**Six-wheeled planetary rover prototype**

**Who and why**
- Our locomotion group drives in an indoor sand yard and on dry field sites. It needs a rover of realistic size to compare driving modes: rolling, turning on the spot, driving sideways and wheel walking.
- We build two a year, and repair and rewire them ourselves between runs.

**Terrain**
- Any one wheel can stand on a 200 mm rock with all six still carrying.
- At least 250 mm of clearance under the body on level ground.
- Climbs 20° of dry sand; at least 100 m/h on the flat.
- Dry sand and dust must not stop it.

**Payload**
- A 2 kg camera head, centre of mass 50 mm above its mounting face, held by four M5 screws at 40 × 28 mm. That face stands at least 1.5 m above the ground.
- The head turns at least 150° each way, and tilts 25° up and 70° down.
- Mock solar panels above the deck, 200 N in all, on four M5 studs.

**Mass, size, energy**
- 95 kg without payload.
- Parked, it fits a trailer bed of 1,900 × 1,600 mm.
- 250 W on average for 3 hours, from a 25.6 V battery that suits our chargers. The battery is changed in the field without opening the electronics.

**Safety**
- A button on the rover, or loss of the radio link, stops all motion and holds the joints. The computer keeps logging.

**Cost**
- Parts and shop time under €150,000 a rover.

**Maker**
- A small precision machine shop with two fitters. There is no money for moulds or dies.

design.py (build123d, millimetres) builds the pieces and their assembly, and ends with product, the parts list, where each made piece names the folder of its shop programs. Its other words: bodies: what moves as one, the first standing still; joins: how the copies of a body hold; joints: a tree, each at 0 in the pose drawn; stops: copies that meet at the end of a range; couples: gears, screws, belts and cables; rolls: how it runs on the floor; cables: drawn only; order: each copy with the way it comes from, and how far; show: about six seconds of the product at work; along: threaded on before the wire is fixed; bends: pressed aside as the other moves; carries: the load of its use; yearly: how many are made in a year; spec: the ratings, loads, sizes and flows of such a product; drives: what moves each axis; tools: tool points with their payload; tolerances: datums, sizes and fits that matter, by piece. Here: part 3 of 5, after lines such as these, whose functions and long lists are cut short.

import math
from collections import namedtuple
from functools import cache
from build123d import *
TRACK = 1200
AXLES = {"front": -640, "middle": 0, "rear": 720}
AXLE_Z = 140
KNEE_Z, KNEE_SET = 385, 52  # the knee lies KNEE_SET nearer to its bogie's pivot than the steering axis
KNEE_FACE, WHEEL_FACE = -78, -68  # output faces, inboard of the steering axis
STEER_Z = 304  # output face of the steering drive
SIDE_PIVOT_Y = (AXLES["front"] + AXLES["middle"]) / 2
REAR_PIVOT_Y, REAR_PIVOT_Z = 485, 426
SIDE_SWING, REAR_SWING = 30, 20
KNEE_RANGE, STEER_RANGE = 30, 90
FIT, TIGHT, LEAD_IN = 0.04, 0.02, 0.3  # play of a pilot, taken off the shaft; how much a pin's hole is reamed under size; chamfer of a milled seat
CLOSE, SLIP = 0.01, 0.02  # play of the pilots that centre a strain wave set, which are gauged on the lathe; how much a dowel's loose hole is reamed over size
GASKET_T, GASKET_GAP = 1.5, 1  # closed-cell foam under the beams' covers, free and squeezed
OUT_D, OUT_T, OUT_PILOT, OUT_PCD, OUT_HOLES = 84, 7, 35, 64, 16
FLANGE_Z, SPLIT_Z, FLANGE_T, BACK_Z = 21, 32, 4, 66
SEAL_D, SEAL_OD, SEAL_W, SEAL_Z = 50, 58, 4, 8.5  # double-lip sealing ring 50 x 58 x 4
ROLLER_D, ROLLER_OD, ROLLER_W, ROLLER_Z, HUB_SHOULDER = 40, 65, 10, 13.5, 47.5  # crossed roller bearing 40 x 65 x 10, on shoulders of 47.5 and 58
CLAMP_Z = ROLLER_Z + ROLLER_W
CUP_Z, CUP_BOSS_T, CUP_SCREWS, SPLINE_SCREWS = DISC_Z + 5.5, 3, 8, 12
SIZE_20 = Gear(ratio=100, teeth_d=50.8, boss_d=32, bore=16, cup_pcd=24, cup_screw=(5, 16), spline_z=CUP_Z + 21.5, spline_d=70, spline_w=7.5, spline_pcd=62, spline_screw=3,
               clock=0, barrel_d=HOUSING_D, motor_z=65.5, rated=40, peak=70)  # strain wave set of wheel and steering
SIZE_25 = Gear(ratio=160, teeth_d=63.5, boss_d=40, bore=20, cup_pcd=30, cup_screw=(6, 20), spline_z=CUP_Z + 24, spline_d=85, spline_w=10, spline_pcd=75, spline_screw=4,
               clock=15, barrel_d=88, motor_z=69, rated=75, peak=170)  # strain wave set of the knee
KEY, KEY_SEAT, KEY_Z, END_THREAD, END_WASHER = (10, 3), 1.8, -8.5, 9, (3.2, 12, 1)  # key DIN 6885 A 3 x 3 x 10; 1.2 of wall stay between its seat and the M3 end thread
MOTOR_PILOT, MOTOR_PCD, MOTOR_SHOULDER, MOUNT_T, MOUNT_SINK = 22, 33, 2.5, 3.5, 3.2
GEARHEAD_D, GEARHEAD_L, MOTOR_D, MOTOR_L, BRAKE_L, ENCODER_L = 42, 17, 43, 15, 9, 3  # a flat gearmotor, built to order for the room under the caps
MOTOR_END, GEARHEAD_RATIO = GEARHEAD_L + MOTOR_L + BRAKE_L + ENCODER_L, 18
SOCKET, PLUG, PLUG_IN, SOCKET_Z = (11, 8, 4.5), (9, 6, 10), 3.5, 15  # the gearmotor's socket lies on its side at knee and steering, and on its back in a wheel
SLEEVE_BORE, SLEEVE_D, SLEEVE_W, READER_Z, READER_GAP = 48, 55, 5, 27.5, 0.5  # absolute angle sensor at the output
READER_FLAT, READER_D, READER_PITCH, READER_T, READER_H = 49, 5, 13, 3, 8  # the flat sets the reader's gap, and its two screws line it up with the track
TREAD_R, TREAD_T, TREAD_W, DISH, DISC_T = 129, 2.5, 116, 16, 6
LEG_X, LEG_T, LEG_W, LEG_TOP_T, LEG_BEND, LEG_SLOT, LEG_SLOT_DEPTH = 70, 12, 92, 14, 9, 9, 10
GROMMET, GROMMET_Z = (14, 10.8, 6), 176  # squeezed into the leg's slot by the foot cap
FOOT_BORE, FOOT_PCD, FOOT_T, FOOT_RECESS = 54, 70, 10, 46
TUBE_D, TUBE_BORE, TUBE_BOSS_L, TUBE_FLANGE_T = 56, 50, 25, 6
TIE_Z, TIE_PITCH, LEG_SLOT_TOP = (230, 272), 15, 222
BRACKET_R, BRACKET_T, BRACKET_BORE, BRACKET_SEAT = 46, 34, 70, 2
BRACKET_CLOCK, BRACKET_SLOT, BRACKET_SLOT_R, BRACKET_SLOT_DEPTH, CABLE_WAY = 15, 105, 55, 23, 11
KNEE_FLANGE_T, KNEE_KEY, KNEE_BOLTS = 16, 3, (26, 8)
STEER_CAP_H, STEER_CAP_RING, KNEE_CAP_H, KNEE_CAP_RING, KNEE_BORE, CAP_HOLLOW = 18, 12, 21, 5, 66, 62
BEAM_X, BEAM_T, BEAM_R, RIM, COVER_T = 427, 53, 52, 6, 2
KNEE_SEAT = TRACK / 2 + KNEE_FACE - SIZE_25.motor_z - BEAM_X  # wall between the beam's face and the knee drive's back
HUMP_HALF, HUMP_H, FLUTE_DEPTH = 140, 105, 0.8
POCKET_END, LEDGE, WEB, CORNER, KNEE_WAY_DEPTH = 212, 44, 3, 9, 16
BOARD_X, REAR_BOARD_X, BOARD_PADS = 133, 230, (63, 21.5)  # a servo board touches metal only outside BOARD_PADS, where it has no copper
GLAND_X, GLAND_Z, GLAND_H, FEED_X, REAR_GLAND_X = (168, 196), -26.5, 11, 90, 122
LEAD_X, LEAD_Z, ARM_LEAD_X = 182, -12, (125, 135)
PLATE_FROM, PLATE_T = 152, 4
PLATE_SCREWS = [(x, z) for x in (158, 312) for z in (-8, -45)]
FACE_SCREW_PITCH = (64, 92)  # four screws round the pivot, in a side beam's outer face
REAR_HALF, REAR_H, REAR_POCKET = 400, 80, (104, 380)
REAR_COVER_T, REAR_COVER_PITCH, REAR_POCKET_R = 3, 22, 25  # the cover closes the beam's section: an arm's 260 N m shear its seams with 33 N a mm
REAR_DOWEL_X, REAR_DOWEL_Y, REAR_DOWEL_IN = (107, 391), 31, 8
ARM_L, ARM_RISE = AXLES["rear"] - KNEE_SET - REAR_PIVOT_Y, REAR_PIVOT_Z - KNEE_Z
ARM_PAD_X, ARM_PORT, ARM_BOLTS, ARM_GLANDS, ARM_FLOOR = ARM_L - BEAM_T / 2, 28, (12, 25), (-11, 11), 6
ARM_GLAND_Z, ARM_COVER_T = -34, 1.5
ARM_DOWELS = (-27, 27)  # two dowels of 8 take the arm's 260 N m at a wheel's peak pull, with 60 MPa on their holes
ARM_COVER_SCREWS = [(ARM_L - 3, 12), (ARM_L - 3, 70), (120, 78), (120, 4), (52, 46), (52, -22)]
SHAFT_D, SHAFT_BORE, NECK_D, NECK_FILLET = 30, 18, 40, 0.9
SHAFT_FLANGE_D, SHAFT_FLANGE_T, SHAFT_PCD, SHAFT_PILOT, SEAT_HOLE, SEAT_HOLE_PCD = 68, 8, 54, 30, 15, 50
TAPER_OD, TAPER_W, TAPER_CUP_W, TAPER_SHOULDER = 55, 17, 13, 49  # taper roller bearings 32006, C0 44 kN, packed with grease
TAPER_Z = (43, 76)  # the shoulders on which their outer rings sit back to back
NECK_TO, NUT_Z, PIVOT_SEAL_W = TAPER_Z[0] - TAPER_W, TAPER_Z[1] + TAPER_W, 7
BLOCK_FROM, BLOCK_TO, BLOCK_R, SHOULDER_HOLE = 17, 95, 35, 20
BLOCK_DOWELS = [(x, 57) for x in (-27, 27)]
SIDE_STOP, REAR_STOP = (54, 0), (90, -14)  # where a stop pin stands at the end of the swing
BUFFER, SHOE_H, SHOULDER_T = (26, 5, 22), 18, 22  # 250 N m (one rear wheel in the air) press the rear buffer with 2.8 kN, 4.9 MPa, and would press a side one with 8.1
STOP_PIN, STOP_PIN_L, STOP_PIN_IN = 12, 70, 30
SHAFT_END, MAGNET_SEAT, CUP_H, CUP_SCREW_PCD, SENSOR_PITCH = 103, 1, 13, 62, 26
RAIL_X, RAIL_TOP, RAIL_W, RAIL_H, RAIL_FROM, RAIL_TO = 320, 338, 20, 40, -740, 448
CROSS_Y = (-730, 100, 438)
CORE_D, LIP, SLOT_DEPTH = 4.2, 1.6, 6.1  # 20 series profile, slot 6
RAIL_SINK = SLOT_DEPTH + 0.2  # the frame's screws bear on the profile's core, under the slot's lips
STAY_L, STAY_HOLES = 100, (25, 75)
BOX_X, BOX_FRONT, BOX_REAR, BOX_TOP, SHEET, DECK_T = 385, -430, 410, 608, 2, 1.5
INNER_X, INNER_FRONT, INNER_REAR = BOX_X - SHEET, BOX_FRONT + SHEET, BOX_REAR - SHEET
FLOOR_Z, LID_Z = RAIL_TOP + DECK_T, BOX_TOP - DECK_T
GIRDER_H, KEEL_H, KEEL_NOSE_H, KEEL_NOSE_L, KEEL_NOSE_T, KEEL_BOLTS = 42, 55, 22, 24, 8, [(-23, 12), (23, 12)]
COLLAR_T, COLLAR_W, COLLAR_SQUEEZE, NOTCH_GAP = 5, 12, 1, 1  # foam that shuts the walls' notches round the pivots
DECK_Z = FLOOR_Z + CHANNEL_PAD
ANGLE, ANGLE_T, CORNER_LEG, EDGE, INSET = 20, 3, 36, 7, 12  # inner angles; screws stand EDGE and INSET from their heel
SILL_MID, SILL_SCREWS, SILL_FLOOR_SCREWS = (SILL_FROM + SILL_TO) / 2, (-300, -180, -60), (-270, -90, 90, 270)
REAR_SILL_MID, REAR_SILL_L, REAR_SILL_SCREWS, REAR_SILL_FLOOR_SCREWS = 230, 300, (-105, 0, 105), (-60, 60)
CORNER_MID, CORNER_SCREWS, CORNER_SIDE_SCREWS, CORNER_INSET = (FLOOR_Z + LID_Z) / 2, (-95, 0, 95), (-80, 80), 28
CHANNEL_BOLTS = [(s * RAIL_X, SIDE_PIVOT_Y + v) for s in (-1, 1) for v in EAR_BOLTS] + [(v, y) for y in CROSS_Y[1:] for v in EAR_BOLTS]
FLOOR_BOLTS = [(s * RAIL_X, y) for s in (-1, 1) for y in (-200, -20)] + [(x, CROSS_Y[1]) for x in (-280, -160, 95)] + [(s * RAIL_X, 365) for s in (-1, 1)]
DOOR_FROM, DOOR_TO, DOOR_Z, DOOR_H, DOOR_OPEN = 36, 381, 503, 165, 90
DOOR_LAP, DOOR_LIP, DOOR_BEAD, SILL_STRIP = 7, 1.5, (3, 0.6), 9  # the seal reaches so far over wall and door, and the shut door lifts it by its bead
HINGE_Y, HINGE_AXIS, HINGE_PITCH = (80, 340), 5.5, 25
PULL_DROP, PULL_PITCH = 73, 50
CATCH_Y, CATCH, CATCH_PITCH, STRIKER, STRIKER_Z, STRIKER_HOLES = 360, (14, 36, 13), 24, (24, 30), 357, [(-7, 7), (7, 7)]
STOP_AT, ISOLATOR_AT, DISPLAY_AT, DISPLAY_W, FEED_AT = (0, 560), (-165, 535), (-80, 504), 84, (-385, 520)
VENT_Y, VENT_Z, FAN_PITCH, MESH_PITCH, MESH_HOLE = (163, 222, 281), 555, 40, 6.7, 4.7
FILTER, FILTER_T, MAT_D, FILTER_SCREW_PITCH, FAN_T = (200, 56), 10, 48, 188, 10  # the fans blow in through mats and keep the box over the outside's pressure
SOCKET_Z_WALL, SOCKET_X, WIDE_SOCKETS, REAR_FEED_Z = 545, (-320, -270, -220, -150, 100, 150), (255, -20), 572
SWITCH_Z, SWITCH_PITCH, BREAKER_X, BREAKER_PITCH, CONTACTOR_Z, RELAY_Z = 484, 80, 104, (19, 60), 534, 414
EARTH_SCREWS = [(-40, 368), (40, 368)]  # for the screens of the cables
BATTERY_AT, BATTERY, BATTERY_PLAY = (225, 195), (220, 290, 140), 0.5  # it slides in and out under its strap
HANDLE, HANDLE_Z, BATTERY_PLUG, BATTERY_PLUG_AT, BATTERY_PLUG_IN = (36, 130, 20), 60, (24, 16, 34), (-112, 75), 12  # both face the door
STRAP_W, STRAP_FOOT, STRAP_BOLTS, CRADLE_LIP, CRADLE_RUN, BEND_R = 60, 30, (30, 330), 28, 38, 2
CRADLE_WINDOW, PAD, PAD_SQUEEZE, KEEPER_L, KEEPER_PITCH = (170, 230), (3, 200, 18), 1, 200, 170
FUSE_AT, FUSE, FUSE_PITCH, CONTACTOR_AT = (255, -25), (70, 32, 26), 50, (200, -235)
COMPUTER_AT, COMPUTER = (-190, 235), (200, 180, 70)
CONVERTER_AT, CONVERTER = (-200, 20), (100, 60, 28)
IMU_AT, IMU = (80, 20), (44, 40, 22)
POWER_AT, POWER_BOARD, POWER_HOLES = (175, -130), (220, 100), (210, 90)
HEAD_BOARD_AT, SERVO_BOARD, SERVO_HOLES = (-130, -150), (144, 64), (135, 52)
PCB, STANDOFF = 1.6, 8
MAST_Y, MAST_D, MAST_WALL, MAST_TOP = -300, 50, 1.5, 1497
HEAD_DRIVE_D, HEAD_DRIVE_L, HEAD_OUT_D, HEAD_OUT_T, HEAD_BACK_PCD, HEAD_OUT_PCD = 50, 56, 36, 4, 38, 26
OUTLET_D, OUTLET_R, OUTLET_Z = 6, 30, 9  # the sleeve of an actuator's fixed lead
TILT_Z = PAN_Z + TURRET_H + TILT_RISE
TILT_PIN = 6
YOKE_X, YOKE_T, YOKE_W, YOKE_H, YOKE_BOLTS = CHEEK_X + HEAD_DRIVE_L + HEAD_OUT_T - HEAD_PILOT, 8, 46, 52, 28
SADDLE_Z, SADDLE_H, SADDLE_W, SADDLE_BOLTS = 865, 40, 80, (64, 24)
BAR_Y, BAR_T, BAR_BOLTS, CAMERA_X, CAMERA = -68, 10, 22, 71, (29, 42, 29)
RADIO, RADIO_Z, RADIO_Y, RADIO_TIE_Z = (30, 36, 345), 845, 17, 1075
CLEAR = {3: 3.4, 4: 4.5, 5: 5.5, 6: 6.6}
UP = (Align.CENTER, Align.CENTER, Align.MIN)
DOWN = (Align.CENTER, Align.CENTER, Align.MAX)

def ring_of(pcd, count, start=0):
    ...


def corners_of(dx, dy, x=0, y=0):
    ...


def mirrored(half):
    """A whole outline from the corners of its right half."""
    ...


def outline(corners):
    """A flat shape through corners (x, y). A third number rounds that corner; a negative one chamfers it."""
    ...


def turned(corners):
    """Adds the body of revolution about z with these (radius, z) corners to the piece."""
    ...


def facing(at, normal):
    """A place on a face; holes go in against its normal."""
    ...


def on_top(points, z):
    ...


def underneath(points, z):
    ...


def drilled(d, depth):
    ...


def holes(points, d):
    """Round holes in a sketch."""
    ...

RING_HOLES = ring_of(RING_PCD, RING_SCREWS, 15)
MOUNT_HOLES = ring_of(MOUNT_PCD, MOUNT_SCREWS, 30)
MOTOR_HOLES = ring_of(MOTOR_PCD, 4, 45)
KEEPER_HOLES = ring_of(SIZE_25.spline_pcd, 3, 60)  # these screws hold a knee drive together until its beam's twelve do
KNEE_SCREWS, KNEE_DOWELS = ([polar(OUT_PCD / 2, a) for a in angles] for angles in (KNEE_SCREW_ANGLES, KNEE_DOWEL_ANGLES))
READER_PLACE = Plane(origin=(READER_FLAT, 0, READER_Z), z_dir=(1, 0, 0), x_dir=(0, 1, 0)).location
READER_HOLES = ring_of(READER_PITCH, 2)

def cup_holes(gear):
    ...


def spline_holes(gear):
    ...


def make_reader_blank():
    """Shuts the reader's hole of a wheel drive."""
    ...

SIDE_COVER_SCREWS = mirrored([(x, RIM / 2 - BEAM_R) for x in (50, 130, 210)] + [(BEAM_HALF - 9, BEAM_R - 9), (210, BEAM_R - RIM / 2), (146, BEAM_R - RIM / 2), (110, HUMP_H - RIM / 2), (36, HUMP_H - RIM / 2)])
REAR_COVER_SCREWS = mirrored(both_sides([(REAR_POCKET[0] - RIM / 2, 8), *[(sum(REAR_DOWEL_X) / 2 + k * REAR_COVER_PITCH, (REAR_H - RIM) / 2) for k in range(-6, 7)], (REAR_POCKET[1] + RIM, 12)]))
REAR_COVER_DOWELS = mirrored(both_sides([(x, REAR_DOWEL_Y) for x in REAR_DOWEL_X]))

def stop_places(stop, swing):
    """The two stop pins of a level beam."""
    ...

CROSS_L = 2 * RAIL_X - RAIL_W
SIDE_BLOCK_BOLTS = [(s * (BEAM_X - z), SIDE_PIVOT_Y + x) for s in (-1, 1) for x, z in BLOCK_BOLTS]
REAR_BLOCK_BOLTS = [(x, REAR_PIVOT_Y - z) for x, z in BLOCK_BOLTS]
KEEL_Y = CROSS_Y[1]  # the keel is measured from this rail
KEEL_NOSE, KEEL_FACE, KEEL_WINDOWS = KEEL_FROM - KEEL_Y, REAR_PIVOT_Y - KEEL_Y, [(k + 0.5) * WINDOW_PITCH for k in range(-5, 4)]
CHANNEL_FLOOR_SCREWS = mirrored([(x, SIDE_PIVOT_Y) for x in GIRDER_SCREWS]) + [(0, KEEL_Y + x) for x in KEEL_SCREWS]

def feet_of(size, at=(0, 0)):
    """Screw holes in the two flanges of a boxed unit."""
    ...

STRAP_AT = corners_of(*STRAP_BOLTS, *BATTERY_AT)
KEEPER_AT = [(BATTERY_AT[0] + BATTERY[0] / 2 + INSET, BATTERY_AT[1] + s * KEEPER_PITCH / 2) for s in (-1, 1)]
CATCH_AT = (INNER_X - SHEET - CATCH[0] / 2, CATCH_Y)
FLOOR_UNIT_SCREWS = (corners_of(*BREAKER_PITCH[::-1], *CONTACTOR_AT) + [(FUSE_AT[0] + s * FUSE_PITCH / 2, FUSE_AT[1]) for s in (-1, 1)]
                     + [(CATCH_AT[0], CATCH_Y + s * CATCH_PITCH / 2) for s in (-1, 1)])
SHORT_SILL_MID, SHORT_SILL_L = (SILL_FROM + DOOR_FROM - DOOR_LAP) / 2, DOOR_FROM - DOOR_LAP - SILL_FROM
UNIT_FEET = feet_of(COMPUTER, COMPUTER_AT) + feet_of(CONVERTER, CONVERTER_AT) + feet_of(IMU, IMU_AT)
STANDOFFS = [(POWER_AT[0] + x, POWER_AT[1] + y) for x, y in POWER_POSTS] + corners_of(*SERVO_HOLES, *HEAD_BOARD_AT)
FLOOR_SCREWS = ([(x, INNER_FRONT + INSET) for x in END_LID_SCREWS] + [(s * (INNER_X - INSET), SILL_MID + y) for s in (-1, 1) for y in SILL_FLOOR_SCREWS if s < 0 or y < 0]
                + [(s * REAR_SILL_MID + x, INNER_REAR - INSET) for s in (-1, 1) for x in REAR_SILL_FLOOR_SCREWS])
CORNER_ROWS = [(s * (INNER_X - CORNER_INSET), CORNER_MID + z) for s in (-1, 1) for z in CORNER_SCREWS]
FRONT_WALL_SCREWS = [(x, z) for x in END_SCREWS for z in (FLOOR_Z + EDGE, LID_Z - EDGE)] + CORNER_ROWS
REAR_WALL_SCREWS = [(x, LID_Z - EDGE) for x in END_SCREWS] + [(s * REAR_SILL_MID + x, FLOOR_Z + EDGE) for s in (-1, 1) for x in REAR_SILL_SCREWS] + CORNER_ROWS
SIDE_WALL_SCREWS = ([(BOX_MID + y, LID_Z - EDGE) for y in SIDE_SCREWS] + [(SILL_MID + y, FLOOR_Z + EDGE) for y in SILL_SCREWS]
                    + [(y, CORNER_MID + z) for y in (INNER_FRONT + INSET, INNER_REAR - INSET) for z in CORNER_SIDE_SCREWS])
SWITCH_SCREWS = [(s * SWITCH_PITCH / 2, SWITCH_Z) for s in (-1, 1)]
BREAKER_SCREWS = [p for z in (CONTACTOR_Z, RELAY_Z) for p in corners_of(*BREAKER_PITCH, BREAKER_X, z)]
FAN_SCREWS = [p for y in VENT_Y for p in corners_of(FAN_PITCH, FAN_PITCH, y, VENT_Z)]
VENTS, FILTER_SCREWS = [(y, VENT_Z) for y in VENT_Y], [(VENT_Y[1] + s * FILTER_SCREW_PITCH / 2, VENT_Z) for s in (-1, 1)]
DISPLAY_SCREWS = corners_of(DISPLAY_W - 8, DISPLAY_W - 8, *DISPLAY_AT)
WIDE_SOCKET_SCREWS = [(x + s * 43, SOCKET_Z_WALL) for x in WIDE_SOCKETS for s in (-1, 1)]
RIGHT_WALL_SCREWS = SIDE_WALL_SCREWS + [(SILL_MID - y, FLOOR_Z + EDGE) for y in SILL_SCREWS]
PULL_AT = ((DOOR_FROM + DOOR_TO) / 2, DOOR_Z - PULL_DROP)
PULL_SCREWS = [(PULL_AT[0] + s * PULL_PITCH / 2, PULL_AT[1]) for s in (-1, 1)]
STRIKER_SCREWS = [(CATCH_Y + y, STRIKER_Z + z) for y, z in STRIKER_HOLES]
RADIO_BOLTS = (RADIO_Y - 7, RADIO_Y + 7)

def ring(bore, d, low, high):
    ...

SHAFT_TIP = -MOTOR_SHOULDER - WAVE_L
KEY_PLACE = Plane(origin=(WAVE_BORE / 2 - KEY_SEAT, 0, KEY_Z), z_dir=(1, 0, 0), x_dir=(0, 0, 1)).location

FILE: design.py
def make_motor_plug():
    """Drawn where it sits in its socket; two cut corners key it."""
    with BuildPart() as plug:
        extrude(Plane.XY.offset(SOCKET[2] - PLUG_IN) * outline(mirrored([(PLUG[0] / 2, -PLUG[1] / 2), (PLUG[0] / 2, PLUG[1] / 2, -1)])), amount=PLUG[2])
    return plug.part


def make_motor_socket():
    with BuildPart() as socket:
        Box(*SOCKET, align=UP)
        add(make_motor_plug(), mode=Mode.SUBTRACT)
    return socket.part


def make_magnet_sleeve():
    return ring(SLEEVE_BORE, SLEEVE_D, READER_Z - SLEEVE_W / 2, READER_Z + SLEEVE_W / 2)


def make_angle_reader():
    with BuildPart() as reader:
        add(make_reader_blank())
        Cylinder((READER_D - FIT) / 2, READER_FLAT - SLEEVE_D / 2 - READER_GAP, align=DOWN)
        Cylinder(3, READER_H, align=UP)
    return reader.part


def raceway(z):
    return 22.1 + z * math.tan(math.radians(16)), z


def make_taper_outer_ring():
    with BuildPart() as outer:
        turned([raceway(0), (TAPER_OD / 2, 0, 1), (TAPER_OD / 2, TAPER_CUP_W), raceway(TAPER_CUP_W)])
    return outer.part


def make_taper_inner_ring():
    with BuildPart() as inner:  # rollers and cage are drawn in one with it
        turned([(SHAFT_D / 2, 0, -0.3), (17.7, 0), (17.7, 1.5), raceway(1.5), raceway(12.5), (24.2, 15), (21.6, 15), (21.6, TAPER_W), (SHAFT_D / 2, TAPER_W, 1)])
    return inner.part


def make_pivot_seal():
    r, big, w = NECK_D / 2, TAPER_OD / 2, PIVOT_SEAL_W
    with BuildPart() as seal:  # drawn as fitted; it is sold 0.25 over its bore and with its lips 0.6 under the shaft
        turned([(big, 0, -0.3), (big, w, -0.5), (big - 1.6, w), (big - 1.6, 2), (r + 2.4, 2), (r + 2.4, w - 0.5), (r + 1, w - 0.5), (r, 5), (r + 1, 2), (r + 0.05, 0.4), (r + 1, 0)])
    return seal.part


def make_pivot_sensor():
    with BuildPart() as sensor:
        with BuildSketch():
            SlotOverall(SENSOR_PITCH + 9, 16)
            holes(ring_of(SENSOR_PITCH, 2), CLEAR[3])
        extrude(amount=4)
        Cylinder(9, 11, align=UP)
    return sensor.part


# ---------------------------------------------------------------- bought: on the walls, in the box and on the mast


def hinge_leaf(side, low, high):
    with BuildPart() as leaf:
        with Locations((side * 12.9, 0, 0)):
            Box(14.2, 40, 5, align=UP)
        fillet(leaf.edges().filter_by(Axis.Z).sort_by(lambda e: side * e.center().X)[-2:], 3)
        with Locations((side * 3, (low + high) / 2, 0)):
            Box(6, high - low, 5, align=UP)
        with Locations(Location((0, (low + high) / 2, HINGE_AXIS), (90, 0, 0))):
            Cylinder(HINGE_AXIS, high - low)
            Cylinder(2.52, high - low, mode=Mode.SUBTRACT)
        with on_top([(side * HINGE_PITCH / 2, s * HINGE_PITCH / 2) for s in (-1, 1)], 5):
            CounterSinkHole(2.15, 4.48, counter_sink_angle=90)
    return leaf.part


def make_hinge_fixed_leaf():
    with BuildPart() as leaf:  # with its pin
        add(hinge_leaf(-1, -20, 4.8))
        with Locations(Location((0, -7.6, HINGE_AXIS), (90, 0, 0))):
            Cylinder(2.6, 24.8)
        with Locations(Location((0, 0, HINGE_AXIS), (90, 0, 0))):
            Cylinder(2.5, 39)
    return leaf.part


def make_hinge_moving_leaf():
    return hinge_leaf(1, 5, 20)


def panel_unit(face, body, depth, screws, recess):
    """A bezel on z = 0 and its body behind the panel."""
    with BuildPart() as unit:
        with BuildSketch():
            RectangleRounded(*face, 3)
            holes(screws, CLEAR[3])
        extrude(amount=3)
        with BuildSketch():
            RectangleRounded(*body, 2)
        extrude(amount=-depth)
        with BuildSketch(Plane.XY.offset(3)):
            RectangleRounded(*recess[:2], 1.5)
        extrude(amount=-recess[2], mode=Mode.SUBTRACT)
    return unit.part


def make_door_pull():
    return panel_unit((PULL_PITCH + 9, 26), (40, 18), 13, ring_of(PULL_PITCH, 2), (35, 14, 13))


def make_battery_monitor():
    return panel_unit((DISPLAY_W, DISPLAY_W), (DISPLAY_W - 18, DISPLAY_W - 18), 24, corners_of(DISPLAY_W - 8, DISPLAY_W - 8), (64, 64, 0.8))


def power_socket(bezel):
    return panel_unit(bezel, (74, 20), 26, ring_of(86, 2), (66, 14, 10))


def make_panel_socket():
    with BuildPart() as socket:
        with BuildSketch():
            RectangleRounded(27, 30, 3)
        extrude(amount=3)
        Cylinder(11, 26, align=DOWN)
        with Locations((0, 0, 3)):
            Box(12, 10, 14, align=DOWN, mode=Mode.SUBTRACT)
    return socket.part


def make_stop_button_body():
    with BuildPart() as body:
        turned([(0, -13), (11, -13), (11, 0), (14.75, 0), (14.75, 11, 1.2), (9, 11), (9, 5), (0, 5)])
    return body.part


def make_stop_button_head():
    with BuildPart() as head:
        turned([(0, 5), (9, 5), (9, 19), (20, 19, 1.5), (20, 38, 9), (0, 38)])
    return head.part


def make_stop_button_contacts():
    with BuildPart() as contacts:
        with Locations((0, 0, -13)):
            Box(29.5, 29.5, 6, align=DOWN)
            Box(20, 38, 34, align=DOWN)
    return contacts.part


def make_isolator():
    with BuildPart() as body:
        turned([(0, -44), (23, -44, 3), (23, -SHEET), (11, -SHEET), (11, 10), (4, 10), (4, 15), (0, 15)])
    return body.part


def make_isolator_knob():
    with BuildPart() as knob:
        turned([(0, 15), (4, 15), (4, 10), (18, 10), (18, 17, 3), (0, 17)])
        with BuildSketch(Plane.XY.offset(17)):
            SlotOverall(30, 9, rotation=90)
        extrude(amount=13)
    return knob.part


def make_fan():
    """The air leaves it past its struts, on z = 0."""
    with BuildPart() as fan:
        with BuildSketch():
            RectangleRounded(50, 50, 4)
            holes([(0, 0)], 47.2)
            holes(corners_of(FAN_PITCH, FAN_PITCH), 4.3)
        extrude(amount=FAN_T)
        Cylinder(12.5, 9.5, align=UP)
        with PolarLocations(18, 3, 90):
            Box(13, 3, 1.5, align=UP)
        with PolarLocations(17.3, 7):
            with Locations(Location((0, 0, 5.7), (35, 0, 0))):
                Box(11, 9, 0.8)
    return fan.part


def boxed_unit(size):
    with BuildPart() as unit:
        Box(*size, align=UP)
        fillet(unit.edges().group_by(Axis.Z)[-1], 2)
        with BuildSketch():
            RectangleRounded(size[0] + 26, size[1], 2)
            holes(feet_of(size), CLEAR[4])
        extrude(amount=3)
    return unit.part


BATTERY_SOCKET = Plane(origin=(BATTERY[0] / 2, *BATTERY_PLUG_AT), z_dir=(1, 0, 0), x_dir=(0, 1, 0)).location * Pos(0, 0, -BATTERY_PLUG_IN)


def make_battery_plug():
    with BuildPart() as plug:  # two cut corners key it
        extrude(outline(mirrored([(BATTERY_PLUG[0] / 2, -BATTERY_PLUG[1] / 2), (BATTERY_PLUG[0] / 2, BATTERY_PLUG[1] / 2, -3)])), amount=BATTERY_PLUG[2])
    return plug.part


def make_battery():
    out, width, height = HANDLE
    with BuildPart() as battery:
        with BuildSketch(Plane.XY.offset(HANDLE_Z)):
            with Locations((BATTERY[0] / 2, 0)):
                RectangleRounded(2 * out, width, 14)
                RectangleRounded(2 * out - 16, width - 16, 6, mode=Mode.SUBTRACT)
        extrude(amount=height / 2, both=True)
        with BuildSketch(Plane.YZ):
            RectangleRounded(*BATTERY[1:], 6, align=(Align.CENTER, Align.MIN))
        extrude(amount=BATTERY[0] / 2, both=True)
        add(BATTERY_SOCKET * make_battery_plug(), mode=Mode.SUBTRACT)
    return battery.part


def slab(size):
    with BuildPart() as pad:
        Box(*size)
    return pad.part


def doorway(lap):
    return outline([(DOOR_FROM - lap, FLOOR_Z), (DOOR_TO + lap, FLOOR_Z), (DOOR_TO + lap, DOOR_Z + lap), (DOOR_FROM - lap, DOOR_Z + lap)])


def make_door_seal():
    """Stuck inside the wall round three sides of the doorway, with mitred corners; its lip bridges the gap."""
    with BuildPart() as seal:  # drawn free
        for outer, thickness in ((DOOR_LAP, -DOOR_LIP), (DOOR_BEAD[0] - DOOR_LAP, DOOR_BEAD[1])):
            with BuildSketch():
                add(doorway(outer))
                add(doorway(-DOOR_LAP), mode=Mode.SUBTRACT)
            extrude(amount=thickness)
    return seal.part


def make_door_striker():
    with BuildPart() as striker:
        with BuildSketch():
            RectangleRounded(*STRIKER, 3)
            holes(STRIKER_HOLES, 3)
        extrude(amount=-SHEET)
    return striker.part


def wall_unit(size, screws):
    """Screwed to the inside of the front wall or to the floor, with its back on z = 0."""
    with BuildPart() as unit:
        Box(*size, align=UP)
        fillet(unit.edges().filter_by(Axis.Z), 3)
        with underneath(screws, 0):
            drilled(3, 7)
    return unit.part


def make_head_drive_case():
    with BuildPart() as case:
        turned([(0, 0), ((HEAD_DRIVE_D - CLOSE) / 2, 0, -0.6), ((HEAD_DRIVE_D - CLOSE) / 2, HEAD_DRIVE_L, -0.6), (HEAD_OUT_D / 2 + 0.05, HEAD_DRIVE_L), (HEAD_OUT_D / 2 + 0.05, HEAD_DRIVE_L - 8), (0, HEAD_DRIVE_L - 8)])
        with Locations(facing((0, 0, OUTLET_Z), (1, 0, 0))):
            Cylinder(OUTLET_D / 2, OUTLET_R, align=UP)
        with underneath(ring_of(HEAD_BACK_PCD, 4, 45), 0):
            drilled(3, 8)
    return case.part


def make_head_drive_output():
    with BuildPart() as output:
        add(ring(0, HEAD_OUT_D - CLOSE, HEAD_DRIVE_L - 7.95, HEAD_DRIVE_L + HEAD_OUT_T))
        with on_top(ring_of(HEAD_OUT_PCD, 4, 45), HEAD_DRIVE_L + HEAD_OUT_T):
            drilled(3, 8)
    return output.part


def make_idle_bush():
    return ring(TILT_PIN + FIT, 10.03, 0, YOKE_T)  # r7 in a reamed H7 bore


def make_camera():
    with BuildPart() as camera:
        Box(*CAMERA, align=UP)
        chamfer(camera.edges().filter_by(Axis.Y), 1.5)
        with underneath([(0, -8), (0, 8)], 0):
            drilled(3, 6)
    return camera.part


def make_lens():
    with BuildPart() as lens:  # C-mount
        turned([(0, 0), (14, 0), (14, 6), (16.5, 8), (16.5, 17), (15.5, 17), (15.5, 19), (17.5, 19), (17.5, 28), (21.5, 34), (21.5, 44), (19.5, 44), (15, 39), (0, 41)])
    return lens.part


def make_radio():
    with BuildPart() as radio:
        Box(*RADIO, align=UP)
        fillet(radio.edges().filter_by(Axis.Z), 4)
        with Locations(*[facing((RADIO[0] / 2, y - RADIO_Y, SADDLE_Z + SADDLE_H / 2 - RADIO_Z), (1, 0, 0)) for y in RADIO_BOLTS]):
            drilled(CLEAR[3], RADIO[0])
    return radio.part


# ---------------------------------------------------------------- where every copy sits, and how it gets there

PLACES, BODIES = {}, {"body": []}
JOINS, JOINTS, STOPS, COUPLES, DRIVES, WHEELS, CABLES = [], [], [], [], [], [], []
WORLD, FLIP = Location(), Rot(180, 0, 0)
X, Y, Z = (1, 0, 0), (0, 1, 0), (0, 0, 1)
BACK_X, BACK_Y, BELOW = (-1, 0, 0), (0, -1, 0), (0, 0, -1)


def frame(origin, z, x):
    return Plane(origin=origin, z_dir=z, x_dir=x).location


def point(place, p=(0, 0, 0)):
    return [round(v, 3) for v in (place * Pos(*p)).position]


def way(place, d=Z):
    return [round(v, 5) for v in ((place * Pos(*d)).position - place.position).normalized()]


def put(piece, place, body="body"):
    PLACES.setdefault(piece, []).append(place)
    copy = f"{piece}-{len(PLACES[piece])}"
    BODIES.setdefault(body, []).append(copy)
    return copy


def copies(piece, shape):
    return [place * shape for place in PLACES[piece]]


class Job:
    """The steps that build the rover, or a group that is built aside."""

    def __init__(self, name=None):
        self.name, self.steps = name, []

    def bring(self, names, direction=None, travel=40, **more):
        self.steps.append({"put": names, **({"from": direction, "travel": travel} if direction and self.steps else {}), **more})

    def fit(self, piece, place, body="body", side=Z, travel=40, join=None):
        """One copy, from that side of its own place; join: (the copy that it is joined to, how)."""
        copy = put(piece, place, body)
        self.bring([copy], way(place, side), travel)
        if join:
            JOINS.append([copy, *join])
        return copy

    def several(self, piece, places, body="body", side=Z, travel=40, join=None):
        names = [put(piece, place, body) for place in places]
        self.bring(names, way(places[0], side), travel)
        if join:
            JOINS.extend([copy, *join] for copy in names)
        return names

    def screws(self, piece, place, points, z, body="body", under=False, lowered=0):
        """Heads on the level z of that place, or under it; lowered: they are first let down so far into a narrow room."""
        travel = float(piece.rpartition("x")[2]) + 12 if " screw M" in piece else 20
        places = [place * Pos(x, y, z) * (FLIP if under else WORLD) for x, y in points]
        if lowered:
            self.bring([put(piece, p, body) for p in places], path=[[v * (travel + 10) for v in way(places[0])], [0, 0, lowered]])
        else:
            self.several(piece, places, body, travel=travel)

    def take(self, group, direction=None, travel=60):
        first = not any("put" in step for step in self.steps)
        self.steps += [{"group": group.name, "steps": group.steps}, {"put": ["@" + group.name], **({} if first else {"from": direction, "travel": travel})}]


def hinge(name, on, moves, place, **more):
    JOINTS.append({"name": name, "type": "hinge", "on": on, "moves": moves, "at": point(place), "axis": way(place), **more})


SIDE_SOCKET, BACK_SOCKET = frame((MOTOR_D / 2, 0, SOCKET_Z), X, Y), Pos(0, 0, MOTOR_END)


def drive(name, place, on, moves, axis, gear=SIZE_20, socket=None, **limits):
    """One drive, with its housing on one body and its hub on the next, and its motor's socket with that socket's place.

    place: (the housing's, the hub's). socket: the angle of a socket on the side; a wheel's is on the back, and a wheel has no angle sensor.
    """
    (case, hub), knee, wheel = place, gear is SIZE_25, socket is None
    own = lambda piece: f"Knee {piece.lower()}" if knee else piece
    job, rotor, clocked = Job(f"{name} drive"), f"{name} rotor", case * Rot(0, 0, socket or 0)
    housing = job.fit("Bearing housing", case, on)
    job.fit("Shaft seal", case * Pos(0, 0, SEAL_Z), on, join=(housing, "press"))
    job.bring([put("Roller bearing outer ring", case * Pos(0, 0, ROLLER_Z), on), put("Roller bearing inner ring", case * Pos(0, 0, ROLLER_Z), moves)], way(case), 25)
    output = job.fit("Knee hub" if knee else "Output hub", hub, moves, BELOW)
    if knee:
        job.several("Dowel 6x16", [hub * Pos(x, y, OUT_T - 0.5) * FLIP for x, y in KNEE_DOWELS], moves, travel=15, join=(output, "press"))
    job.fit("Bearing shim", hub * Pos(0, 0, CLAMP_Z), moves, travel=15)
    disc = job.fit(own("Clamp disc"), hub, moves, travel=15)
    if not wheel:
        job.fit("Magnet sleeve", hub, moves, travel=15, join=(disc, "glue"))
    job.fit(own("Gear housing"), case, on)
    job.screws("Cap screw M3x10", case, RING_HOLES, SPLIT_Z + FLANGE_T, on)
    cup = job.fit(own("Flexspline"), hub, moves, travel=45)
    job.screws("Cap screw M{}x{}".format(*gear.cup_screw), hub, cup_holes(gear), CUP_Z + CUP_BOSS_T, moves)
    job.fit("Reader blank" if wheel else "Angle reader", case * READER_PLACE, on, travel=25)
    job.screws("Cap screw M3x8", case * READER_PLACE, READER_HOLES, READER_T, on)
    job.fit(own("Circular spline"), case, on, travel=20)
    motor, face = Job(f"{name} motor"), clocked * Pos(0, 0, gear.motor_z)
    outlet = face * (BACK_SOCKET if wheel else SIDE_SOCKET)
    gearhead, shaft, jack = put("Gearhead", face, on), put("Gearhead shaft", face, rotor), put("Motor socket", outlet, on)
    motor.bring([gearhead, shaft, *[put(piece, face, on) for piece in ("Motor", "Motor brake", "Motor encoder")], jack])
    motor.fit("Shaft key", face * KEY_PLACE, rotor, travel=10, join=(shaft, "press"))
    motor.fit(own("Motor mount"), clocked, on, BELOW, 25)
    motor.screws("Cap screw M3x8", clocked, MOTOR_HOLES, gear.spline_z + gear.spline_w + MOUNT_SINK if knee else gear.motor_z - MOUNT_T, on, under=True)
    wave = motor.fit(own("Wave generator"), clocked, rotor, BELOW, 20)
    motor.screws("Shaft end washer", face, [(0, 0)], SHAFT_TIP, rotor, under=True)
    motor.screws("Shaft end screw", face, [(0, 0)], SHAFT_TIP - END_WASHER[2], rotor, under=True)
    job.take(motor, way(case), 25)
    if knee:
        job.screws("Cap screw M3x20", case, KEEPER_HOLES, gear.motor_z - MOUNT_SINK, on)
    else:
        job.screws("Cap screw M3x16", case, spline_holes(gear), gear.spline_z + gear.spline_w + MOUNT_T, on)
    for joint, body, more in ((name, moves, limits), (rotor, rotor, {})):
        JOINTS.append({"name": joint, "type": "hinge", "on": on, "moves": body, "at": point(case), "axis": axis, **more})
    COUPLES.append({"follows": rotor, "drive": name, "ratio": -gear.ratio, "between": [wave, cup], "unit": True})
    # The motor gives 50 mN m an ampere and runs 4500 rpm; the gearing passes 52%.
    # Wheel and steering, 1800 to 1: 0.85 A for the rated 40 N m, 1.5 A for the peak of 70; the set bears 82 again and again.
    # Knee, 2880 to 1: 1 A for the rated 75 N m (a step needs 47), 2.3 A for the peak of 170. Its wheel's pull loads it with 121 N m at the wheel's rating,
    # against which it still walks, and with 204 at the wheel's peak, which its brake holds. The set bears 229 again and again and 408 for a moment; the brake slips at 288.
    DRIVES.append({"joint": name, "by": [gearhead, shaft], "rated": gear.rated, "peak": gear.peak, "speed": 4500 * 6 / (gear.ratio * GEARHEAD_RATIO), "brake": True})
    return job, (jack, outlet)


def plug_in(job, socket, body, entry):
    """entry: the side from which the plug is brought in front of its socket."""
    jack, outlet = socket
    copy = put("Motor plug", outlet, body)
    job.bring([copy], path=[[v * (PLUG_IN + 1) for v in way(outlet)], [v * 50 for v in entry]])
    JOINS.append([copy, jack, "press"])


def station_place(side, axle):
    """On the floor under the steering axis, x outboard; and +1 or -1 for the side on which the knee lies."""
    return Pos(side * TRACK / 2, AXLES[axle], 0) * Rot(0, 0, 90 - 90 * side), side * (1 if axle == "front" else -1)


def drive_places(side, axle):
    """The housings of the knee and the steering drive, clocked so that their readers face the cables."""
    place, hand = station_place(side, axle)
    return (place * frame((KNEE_FACE, hand * KNEE_SET, KNEE_Z), BACK_X, (0, hand, 0)) * Rot(0, 0, -60 * hand),
            place * Pos(0, 0, STEER_Z) * Rot(0, 0, hand * (BRACKET_SLOT + 60)))


def station(job, side, axle, bogie):
    """Knee, steering and wheel, built onto the bogie's beam."""
    name = f"{axle} {'left' if side > 0 else 'right'}"
    knee, leg, wheel = f"{name} bracket", f"{name} leg", f"{name} wheel"
    place, hand = station_place(side, axle)
    outboard = way(place, X)

    case, upright = drive_places(side, axle)
    face = case * Rot(0, 0, 60 * hand)
    unit, socket = drive(f"{name} knee", (case, face), bogie, knee, X, SIZE_25, 60 * hand, range=[-KNEE_RANGE, KNEE_RANGE])
    if axle == "rear":  # its cable is drawn out through the seat, and the slack goes back into the arm
        plug_in(unit, socket, bogie, way(case))
        job.take(unit, outboard, 100)
    else:
        job.take(unit, outboard, 100)
        plug_in(job, socket, bogie, way(case))
    cap = case * Pos(0, 0, SIZE_25.motor_z + KNEE_SEAT)
    job.fit("Knee cap", cap, bogie, travel=25)
    job.screws("Cap screw M4x55", cap, spline_holes(SIZE_25), KNEE_CAP_RING, bogie, lowered=150)

    arm, flange = Job(knee), face * FLIP
    arm.fit("Steering bracket" if hand > 0 else "Opposite steering bracket", place * Pos(0, 0, KNEE_Z), knee)
    arm.fit("Knee flange", flange, knee, BELOW, 15)
    arm.screws("Cap screw M5x16", flange, corners_of(*[2 * v for v in KNEE_BOLTS]), 6, knee, under=True)
    job.take(arm, outboard, 20)
    job.screws("Cap screw M4x16", flange, KNEE_SCREWS, KNEE_FLANGE_T - 6, knee)

    lower, hub = Job(leg), place * Pos(0, 0, STEER_Z)
    unit, steering_socket = drive(f"{name} steering", (upright, hub), knee, leg, Z, SIZE_20, -60 * hand, range=[-STEER_RANGE, STEER_RANGE])
    lower.take(unit)
    strut = lower.fit("Leg", place, leg, BELOW, 15)
    lower.screws("Button screw M4x20", place, ring_of(OUT_PCD, 8), STEER_Z - LEG_TOP_T, leg, under=True)
    axle_face = place * frame((WHEEL_FACE, 0, AXLE_Z), X, Y)
    unit, socket = drive(f"{name} wheel", (axle_face, axle_face), leg, wheel, X)
    unit.fit("Motor tube", axle_face, leg, travel=60)
    unit.several("Cap screw M4x16", [axle_face * Pos(x, y, BACK_Z + TUBE_FLANGE_T) for x, y in MOUNT_HOLES], leg, travel=90)
    lower.take(unit, way(place, BACK_X), 15)
    plug_in(lower, socket, leg, outboard)
    lower.fit("Leg grommet", place * frame((LEG_X + LEG_T - LEG_SLOT_DEPTH, 0, GROMMET_Z - GROMMET[2] / 2), Z, BACK_Y), leg, Y, 15)
    foot = axle_face * Pos(0, 0, LEG_X + LEG_T - WHEEL_FACE)
    lower.fit("Foot cap", foot, leg, travel=15)
    lower.screws("Cap screw M5x25", foot, ring_of(FOOT_PCD, 6), FOOT_T - 6, leg)
    WHEELS.append([wheel, lower.fit("Wheel", axle_face, wheel, BELOW, 150)])
    lower.screws("Button screw M4x12", axle_face, ring_of(OUT_PCD, OUT_HOLES), -DISC_T, wheel, under=True)
    for z in TIE_Z:
        tie = put("Leg tie", place * Pos(LEG_X + LEG_T, 0, z), leg)
        lower.bring([tie], in_place="tied")
        JOINS.append([tie, strut, "tie"])
    job.take(lower, list(BELOW), 70)
    plug_in(job, steering_socket, knee, Z)
    cap = upright * Pos(0, 0, BACK_Z + BRACKET_T - BRACKET_SEAT) * Rot(0, 0, -60 * hand)
    job.fit("Steering cap", cap, knee, travel=25)
    job.screws("Cap screw M4x55", cap, MOUNT_HOLES, STEER_CAP_RING, knee)
    job.fit("Cable gland", cap * Pos(BRACKET_SLOT_R, 0, STEER_CAP_RING), knee, travel=15)


def board_place(beam, x):
    """A servo board in its beam, with the motors' plugs toward the end."""
    return beam * Pos(x, 0, -LEDGE) * Rot(0, 0, 0 if x > 0 else 180)


def beam_fittings(job, beam, place, body, board_x, stops):
    for s in (-1, 1):
        job.fit("Servo board", board_place(place, s * board_x), body, travel=60)
        job.several("Cap screw M3x6", [place * Pos(x, y, PCB - LEDGE) for x, y in corners_of(*SERVO_HOLES, s * board_x)], body, travel=60)
    job.fit("Pivot shaft", place, body, travel=15)
    job.screws("Cap screw M6x20", place, ring_of(SHAFT_PCD, 6, 30), SHAFT_FLANGE_T, body)
    return job.several("Stop pin", [place * stop * Pos(0, 0, -STOP_PIN_IN) for stop in stops], body, join=(beam, "press"))


def shoes(job, pins, place, body, stops):
    return [job.fit("Stop shoe", place * stop * Pos(0, 0, BLOCK_FROM), body, travel=30, join=(pin, "press")) for pin, stop in zip(pins, stops)]


def turned_over(thickness):
    """A flat piece as its own mirror image."""
    return Pos(0, 0, thickness) * Rot(0, 180, 0)


def side_place(side):
    return frame((side * BEAM_X, SIDE_PIVOT_Y, KNEE_Z), (-side, 0, 0), (0, -side, 0))


REAR_PLACE = frame((0, REAR_PIVOT_Y, REAR_PIVOT_Z), BACK_Y, X)


def arm_place(side):
    return frame((side * BEAM_X, AXLES["rear"] - KNEE_SET, KNEE_Z), (-side, 0, 0), (0, -side, 0))


def side_bogie(side):
    name, place = f"{'left' if side > 0 else 'right'} bogie", side_place(side)
    job = Job(name)
    beam = job.fit("Side beam", place, name)
    stops = stop_places(SIDE_STOP, SIDE_SWING)
    pins = beam_fittings(job, beam, place, name, BOARD_X, stops)
    job.fit("Side gasket", place, name, Z, 110)
    job.fit("Side gasket", place * turned_over(GASKET_T), name, BELOW, 110)
    for half in ("Right half cover", "Left half cover"):
        job.fit(half, place * Pos(0, 0, GASKET_GAP), name, travel=110)
    job.screws("Button screw M3x8", place, SIDE_COVER_SCREWS, GASKET_GAP + COVER_T, name)
    job.screws("Button screw M4x8", place, corners_of(*FACE_SCREW_PITCH), -BEAM_T, name, under=True)
    for s in (-1, 1):
        top = place * frame((0, BEAM_R, GLAND_Z), Y, (s, 0, 0))
        plate = job.fit("Gland plate", top, name)
        job.fit("Lead bush", place * facing((s * LEAD_X, BEAM_R + PLATE_T, LEAD_Z), Y), name, travel=10, join=(plate, "press"))
        job.fit("Lead bush", place * facing((s * LEAD_X, -BEAM_R, GLAND_Z), BACK_Y), name, travel=10, join=(beam, "press"))
        job.screws("Cap screw M3x8", top, [(x, z - GLAND_Z) for x, z in PLATE_SCREWS], PLATE_T, name)
        job.several("Cable gland", [top * Pos(x, 0, PLATE_T) for x in GLAND_X], name, travel=15)
    job.fit("Cable gland", place * frame((0, HUMP_H, GLAND_Z), Y, X), name, travel=15)
    for axle in ("front", "middle"):
        station(job, side, axle, name)
    return job, shoes(job, pins, place, name, stops)


def rear_bogie():
    name, place = "rear bogie", REAR_PLACE
    job = Job(name)
    beam = job.fit("Rear beam", place, name)
    stops, halves = stop_places(REAR_STOP, REAR_SWING), [place, place * Rot(0, 0, 180)]
    pins = beam_fittings(job, beam, place, name, REAR_BOARD_X, stops)
    job.several("Dowel 6x12", [place * Pos(x, y, -REAR_DOWEL_IN) for x, y in REAR_COVER_DOWELS], name, travel=15, join=(beam, "press"))
    job.several("Rear cover", halves, name)
    job.screws("Cap screw M3x10", place, REAR_COVER_SCREWS, REAR_COVER_T, name)
    job.several("Cable gland", [place * frame((s * REAR_GLAND_X, REAR_H / 2, GLAND_Z), Y, X) for s in (-1, 1)], name, travel=15)
    for side in (1, -1):
        arm = arm_place(side)
        job.several("Dowel 8x20", [place * facing((side * (REAR_HALF - 10), y, -BEAM_T / 2), (side, 0, 0)) for y in ARM_DOWELS], name, travel=20, join=(beam, "press"))
        milled = job.fit("Left rear arm" if side > 0 else "Right rear arm", arm, name, BELOW, 15)
        for x, s in zip(ARM_LEAD_X, (1, -1)):
            job.fit("Lead bush", arm * facing((side * x, ARM_RISE + s * REAR_H / 2, ARM_GLAND_Z), (0, s, 0)), name, travel=10, join=(milled, "press"))
        job.several("Cap screw M6x45", [arm * Pos(x, y, -ARM_FLOOR) * FLIP for x, y in corners_of(*[2 * v for v in ARM_BOLTS], side * ARM_PAD_X, ARM_RISE)], name, travel=100)
        job.several("Cable gland", [arm * frame((side * (ARM_PAD_X + x), ARM_RISE + REAR_H / 2, ARM_GLAND_Z), Y, X) for x in ARM_GLANDS], name, travel=15)
        outside = -BEAM_T - GASKET_GAP - ARM_COVER_T
        for piece, z, thickness in (("Arm gasket", -BEAM_T - GASKET_T, GASKET_T), ("Arm cover", outside, ARM_COVER_T)):
            job.fit(piece, arm * Pos(0, 0, z) * (WORLD if side > 0 else turned_over(thickness)), name, (0, 0, -side))
        job.screws("Button screw M3x8", arm, [(side * x, y) for x, y in ARM_COVER_SCREWS], outside, name, under=True)
        station(job, side, "rear", name)
    return job, shoes(job, pins, place, name, stops)


def pivot_bearings(job, piece, place, bogie, stop):
    """A pivot block with both outer rings, its dowels and its buffers. The seal keeps the outboard inner ring in its place until the shaft comes."""
    group, outboard = Job(f"{bogie} pivot"), place * Pos(0, 0, TAPER_Z[0]) * FLIP
    block = group.fit(piece, place)
    for shoulder in (place * Pos(0, 0, TAPER_Z[1]), outboard):
        group.fit("Taper bearing outer ring", shoulder, join=(block, "press"))
    group.fit("Taper bearing inner ring", outboard, bogie)
    group.fit("Pivot seal", place * Pos(0, 0, BLOCK_FROM), side=BELOW, join=(block, "press"))
    group.several("Dowel 6x16", [place * facing((x, DECK_Z + 8 - place.position.Z, z), BACK_Y) for x, z in BLOCK_DOWELS], travel=15, join=(block, "press"))
    pads = group.several("Stop buffer", [place * Pos(s * stop[0], stop[1] - (SHOE_H + BUFFER[1]) / 2, BLOCK_FROM + SHOULDER_T / 2) for s in (1, -1)], side=Y, join=(block, "glue"))
    job.take(group, list(Z), 20)
    return pads


def hang(job, bogie, stop_shoes, buffers, place, swing, **more):
    name = bogie.name
    job.take(bogie, way(place, BELOW), 110)
    job.fit("Taper bearing inner ring", place * Pos(0, 0, TAPER_Z[1]), name)
    job.fit("Lock nut", place * Pos(0, 0, NUT_Z), name, travel=20)
    job.fit("Pivot magnet", place * Pos(0, 0, SHAFT_END - MAGNET_SEAT), name, travel=10, join=(next(c for c in BODIES[name] if c.startswith("Pivot shaft")), "glue"))
    cup = place * Pos(0, 0, BLOCK_TO)
    job.fit("Sensor cup", cup, travel=25)
    job.screws("Cap screw M3x10", cup, ring_of(CUP_SCREW_PCD, 4, 45), 4, lowered=300)
    job.fit("Pivot sensor", cup * Pos(0, 0, CUP_H), travel=15)
    job.screws("Cap screw M3x8", cup, ring_of(SENSOR_PITCH, 2), CUP_H + 4)
    hinge(name, "body", name, place, range=[-swing, swing], holds_by="load", **more)
    STOPS.extend({"joint": name, "at": at, "between": [shoe, pad]} for shoe, pad, at in zip(stop_shoes, buffers, (-swing, swing)))


FRONT = frame((0, BOX_FRONT + SHEET, 0), BACK_Y, X)
REAR = frame((0, BOX_REAR, 0), BACK_Y, X)
LEFT, RIGHT = frame((INNER_X, 0, 0), X, Y), frame((-BOX_X, 0, 0), X, Y)
MAST = Pos(0, MAST_Y, 0)

TILT = MAST * frame((0, 0, TILT_Z), X, Y)
POWER_PLACE, HEAD_BOARD_PLACE = (Pos(*at, RAIL_TOP + STANDOFF) for at in (POWER_AT, HEAD_BOARD_AT))


def heel(origin, inward, along):
    """The place of an inner angle: its two legs point inward and along."""
    return frame(origin, Vector(inward).cross(Vector(along)), inward)


def build_frame(job):
    mid = RAIL_TOP - RAIL_H / 2
    job.bring([put("Cross rail" if k else "Front rail", frame((-CROSS_L / 2, y, mid), X, Y)) for k, y in enumerate(CROSS_Y)])
    bolts = FLOOR_BOLTS + STAY_BOLTS
    job.several("Hammer nut", [Pos(x, y, RAIL_TOP - LIP) for x, y in bolts if abs(x) < RAIL_X], side=X, travel=2 * RAIL_X)
    for s in (-1, 1):
        job.fit("Long rail", frame((s * RAIL_X, RAIL_FROM, mid), Y, (s, 0, 0)), side=X)
        job.several("Button screw M5x30", [facing((s * (RAIL_X + RAIL_W / 2 - RAIL_SINK), y, mid + t * RAIL_W / 2), (s, 0, 0)) for y in CROSS_Y for t in (-1, 1)], travel=45)
    job.several("Hammer nut", [Pos(x, y, RAIL_TOP - LIP) * Rot(0, 0, 90) for x, y in bolts if abs(x) == RAIL_X], side=BACK_X, travel=RAIL_TO - RAIL_FROM)
    deck = Job("floor")
    floor = deck.fit("Floor", Pos(0, 0, RAIL_TOP))
    deck.several("Clinch nut", [Pos(x, y, RAIL_TOP) * FLIP for x, y in STRAP_AT + KEEPER_AT + UNIT_FEET], join=(floor, "press"))
    deck.several("Standoff", [Pos(x, y, RAIL_TOP) for x, y in STANDOFFS], side=BELOW, join=(floor, "press"))
    deck.fit("End angle", heel((0, INNER_FRONT, FLOOR_Z), Y, Z), side=Y)
    deck.fit("Side sill", heel((-INNER_X, SILL_MID, FLOOR_Z), X, Z), side=Y)
    deck.fit("Short sill", heel((INNER_X, SHORT_SILL_MID, FLOOR_Z), BACK_X, Z), side=Y)
    deck.several("Rear sill", [heel((s * REAR_SILL_MID, INNER_REAR, FLOOR_Z), BACK_Y, Z) for s in (-1, 1)], side=Y)
    deck.screws("Button screw M3x6", WORLD, FLOOR_SCREWS, RAIL_TOP, under=True)
    job.take(deck, list(Z))
    job.screws("Button screw M5x6", WORLD, FLOOR_BOLTS, FLOOR_Z)
    spine, keel = Job("girder and keel"), frame((0, KEEL_Y, FLOOR_Z), Z, Y)
    spine.fit("Pivot girder", Pos(0, SIDE_PIVOT_Y, FLOOR_Z))
    spine.fit("Pivot keel", keel, side=X)
    spine.several("Cap screw M6x20", [keel * facing((KEEL_NOSE + KEEL_NOSE_T, y, z), X) for y, z in KEEL_BOLTS])
    buffers = [pivot_bearings(spine, "Side pivot block", side_place(s), bogie, SIDE_STOP) for s, bogie in ((1, "left bogie"), (-1, "right bogie"))]
    buffers.append(pivot_bearings(spine, "Rear pivot block", REAR_PLACE, "rear bogie", REAR_STOP))
    spine.screws("Cap screw M6x20", WORLD, SIDE_BLOCK_BOLTS + REAR_BLOCK_BOLTS, FLOOR_Z, under=True)
    job.take(spine, list(Z))
    job.screws("Cap screw M5x45", WORLD, CHANNEL_BOLTS, RAIL_TOP - RAIL_H + RAIL_SINK, under=True)
    job.screws("Button screw M3x6", WORLD, CHANNEL_FLOOR_SCREWS, RAIL_TOP, under=True)
    return buffers


STAY_BOLTS = [(s * RAIL_X, BOX_FRONT - STAY_L - 0.5 + y) for s in (-1, 1) for y in STAY_HOLES]


def build_equipment(job):
    at = Pos(*BATTERY_AT, FLOOR_Z)
    cradle = job.fit("Battery cradle", at)
    job.fit("Battery pad", at * Pos(PAD_SQUEEZE - (BATTERY[0] + PAD[0]) / 2, 0, CRADLE_LIP - 1 - PAD[2] / 2), side=X, join=(cradle, "glue"))
    job.fit("Battery strap", at * Pos(0, 0, SHEET))
    job.screws("Button screw M4x10", WORLD, STRAP_AT, FLOOR_Z + 2 * SHEET)
    job.fit("Main fuse", Pos(*FUSE_AT, FLOOR_Z))
    job.fit("Contactor", Pos(*CONTACTOR_AT, FLOOR_Z) * Rot(0, 0, 90))
    job.fit("Door catch", Pos(*CATCH_AT, FLOOR_Z))
    job.fit("Sill gasket", Pos(0, 0, FLOOR_Z), join=("Floor-1", "glue"))
    job.screws("Button screw M3x8", WORLD, FLOOR_UNIT_SCREWS, RAIL_TOP, under=True)
    for piece, where in (("Computer", COMPUTER_AT), ("Converter", CONVERTER_AT), ("Inertial unit", IMU_AT)):
        job.fit(piece, Pos(*where, FLOOR_Z))
    job.screws("Button screw M4x8", WORLD, UNIT_FEET, FLOOR_Z + 3)
    job.fit("Power board", POWER_PLACE)
    job.fit("Servo board", HEAD_BOARD_PLACE)
    job.screws("Cap screw M3x6", WORLD, STANDOFFS, RAIL_TOP + STANDOFF + PCB)


def slide_in_battery(job):
    """Through the open door, as in service."""
    at = Pos(*BATTERY_AT, FLOOR_Z + SHEET)
    battery = job.fit("Battery", at, side=X, travel=280)
    job.fit("Battery keeper", at * heel((BATTERY[0] / 2, 0, 0), X, Z), side=X, travel=60)
    job.screws("Thumb screw", WORLD, KEEPER_AT, FLOOR_Z + SHEET + ANGLE_T)
    job.fit("Battery plug", at * BATTERY_SOCKET, join=(battery, "press"))


def wall_gland(job, place, piece="Cable gland", wall=SHEET):
    job.fit(piece, place, travel=15)
    job.fit("Gland nut", place * Pos(0, 0, -wall) * FLIP, travel=15)


def air_filter(job, inside):
    """inside: the wall's inner face, with z into the box."""
    job.fit("Filter frame", inside)
    job.screws("Button screw M4x10", inside, FAN_SCREWS, -SHEET, under=True)
    job.several("Filter mat", [inside * Pos(*at) for at in VENTS])
    job.fit("Filter grille", inside * Pos(0, 0, FILTER_T))
    job.screws("Thumb screw", inside, FILTER_SCREWS, FILTER_T + SHEET)


def build_walls(job):
    front, rear, left, right = (Job(f"{name} wall") for name in ("front", "rear", "left", "right"))
    front.fit("Front wall", FRONT)
    for piece, at in (("Network switch", (0, SWITCH_Z)), ("Contactor", (BREAKER_X, CONTACTOR_Z)), ("Stop relay", (BREAKER_X, RELAY_Z))):
        front.fit(piece, FRONT * Pos(*at, 0) * FLIP)
    front.screws("Button screw M3x8", FRONT, SWITCH_SCREWS + BREAKER_SCREWS + EARTH_SCREWS, SHEET)
    front.screws("Nut M3", FRONT, EARTH_SCREWS, 0, under=True)
    sheet = rear.fit("Rear wall", REAR)
    rear.fit("Rear collar", REAR * Pos(0, 0, SHEET), join=(sheet, "glue"))
    sockets = [REAR * Pos(x, SOCKET_Z_WALL, 0) * FLIP for x in SOCKET_X]
    rear.several("Panel socket", sockets)
    rear.several("Panel nut", [place * Pos(0, 0, -SHEET) * FLIP for place in sockets])
    for piece, x in zip(("Wide socket", "Tall socket"), WIDE_SOCKETS):
        rear.fit(piece, REAR * Pos(x, SOCKET_Z_WALL, 0) * FLIP)
    rear.screws("Button screw M3x8", REAR, WIDE_SOCKET_SCREWS, -3, under=True)
    rear.screws("Nut M3", REAR, WIDE_SOCKET_SCREWS, SHEET)
    for s in (-1, 1):
        wall_gland(rear, REAR * Pos(s * FEED_X, REAR_FEED_Z, 0) * FLIP)
    for wall, y, s in ((front, INNER_FRONT, 1), (rear, INNER_REAR, -1)):
        for t in (-1, 1):
            wall.fit("Corner angle", heel((t * INNER_X, y, CORNER_MID), (0, s, 0), (-t, 0, 0)), side=X)
    front.screws("Button screw M3x6", FRONT, CORNER_ROWS, SHEET)
    rear.screws("Button screw M3x6", REAR, CORNER_ROWS, 0, under=True)

    sheet = right.fit("Right wall", RIGHT)
    right.fit("Side collar", RIGHT * Pos(SIDE_PIVOT_Y, 0, SHEET), join=(sheet, "glue"))
    wall_gland(right, RIGHT * Pos(*FEED_AT, 0) * FLIP)
    air_filter(right, RIGHT * Pos(0, 0, SHEET))
    sheet = left.fit("Left wall", LEFT)
    left.fit("Side collar", LEFT * Pos(SIDE_PIVOT_Y, 0, -COLLAR_T), side=BELOW, join=(sheet, "glue"))
    left.fit("Door seal", LEFT, side=BELOW, join=(sheet, "glue"))
    outside, fan_z = LEFT * Pos(0, 0, SHEET), FILTER_T + SHEET + FAN_T
    inside = LEFT * Pos(2 * VENT_Y[1], 0) * turned_over(0)  # turned about the middle vent
    wall_gland(left, outside * Pos(*FEED_AT))
    air_filter(left, inside)
    left.several("Fan", [inside * Pos(*at, fan_z) * FLIP for at in VENTS], side=BELOW)
    left.screws("Button screw M3x12", inside, FAN_SCREWS, fan_z)
    left.fit("Battery monitor", outside * Pos(*DISPLAY_AT))
    left.screws("Button screw M3x8", outside, DISPLAY_SCREWS, 3)
    left.screws("Nut M3", LEFT, DISPLAY_SCREWS, 0, under=True)
    stop, isolator = outside * Pos(*STOP_AT), outside * Pos(*ISOLATOR_AT)
    left.bring([put("Stop button body", stop), put("Stop button head", stop)], list(X))
    left.fit("Panel nut", stop * Pos(0, 0, -SHEET) * FLIP)
    left.fit("Stop button contacts", stop, side=BELOW)
    switch = left.fit("Isolator", isolator, side=BELOW)
    left.fit("Panel nut", isolator)
    left.fit("Isolator knob", isolator, join=(switch, "press"))  # as sold it sits on a square, with a screw

    for wall, direction in ((front, BACK_Y), (rear, Z), (left, Z), (right, Z)):
        job.take(wall, list(direction), 280)
    low = lambda points: [p for p in points if p[1] < LID_Z - ANGLE and p not in CORNER_ROWS]
    wall_screws(job, low)
    job.several("Box stay", [frame((s * RAIL_X, BOX_FRONT - STAY_L - 0.5, RAIL_TOP + RAIL_W / 2), Y, BACK_X) for s in (-1, 1)], side=Y)
    job.screws("Button screw M5x25", WORLD, STAY_BOLTS, RAIL_TOP + RAIL_W)


def wall_screws(job, choose):
    job.screws("Button screw M3x6", FRONT, choose(FRONT_WALL_SCREWS), SHEET)
    job.screws("Button screw M3x6", REAR, choose(REAR_WALL_SCREWS), 0, under=True)
    job.screws("Button screw M3x6", LEFT, choose(SIDE_WALL_SCREWS), SHEET)
    job.screws("Button screw M3x6", RIGHT, choose(RIGHT_WALL_SCREWS), 0, under=True)


def build_door(job):
    pin = frame((BOX_X + HINGE_AXIS, 0, DOOR_Z), BACK_Y, X)
    swung = pin * Rot(0, 0, DOOR_OPEN) * pin.inverse()
    door, outside = Job("door"), LEFT * Pos(0, 0, SHEET)
    door.fit("Battery door", swung * LEFT, "door")
    door.fit("Door pull", swung * outside * Pos(*PULL_AT), "door")
    door.screws("Button screw M3x8", swung * outside, PULL_SCREWS, 3, "door")
    door.screws("Nut M3", swung * LEFT, PULL_SCREWS, 0, "door", under=True)
    striker = door.fit("Door striker", swung * LEFT * Pos(CATCH_Y, STRIKER_Z), "door", BELOW)
    door.screws("Button screw M3x6", swung * outside, STRIKER_SCREWS, 0, "door")
    spots = [frame((BOX_X, y, DOOR_Z), X, BELOW) for y in HINGE_Y]
    for spot in spots:
        leaves = [put("Hinge moving leaf", swung * spot, "door"), put("Hinge fixed leaf", spot)]
        door.bring(leaves, way(swung * spot), 20)
    bolts = lambda s: [(y + t * HINGE_PITCH / 2, DOOR_Z + s * HINGE_PITCH / 2) for y in HINGE_Y for t in (-1, 1)]
    door.screws("Countersunk screw M4x12", swung * outside, bolts(-1), 5, "door")
    door.screws("Nut M4", swung * LEFT, bolts(-1), 0, "door", under=True)
    job.take(door, list(X))
    job.screws("Countersunk screw M4x12", outside, bolts(1), 5)
    job.screws("Nut M4", LEFT, bolts(1), 0, under=True)
    hinge("door", "body", "door", pin, range=[-DOOR_OPEN, 180 - DOOR_OPEN], holds_by=leaves)
    STOPS.append({"joint": "door", "at": -DOOR_OPEN, "between": [striker, "Door catch-1"]})
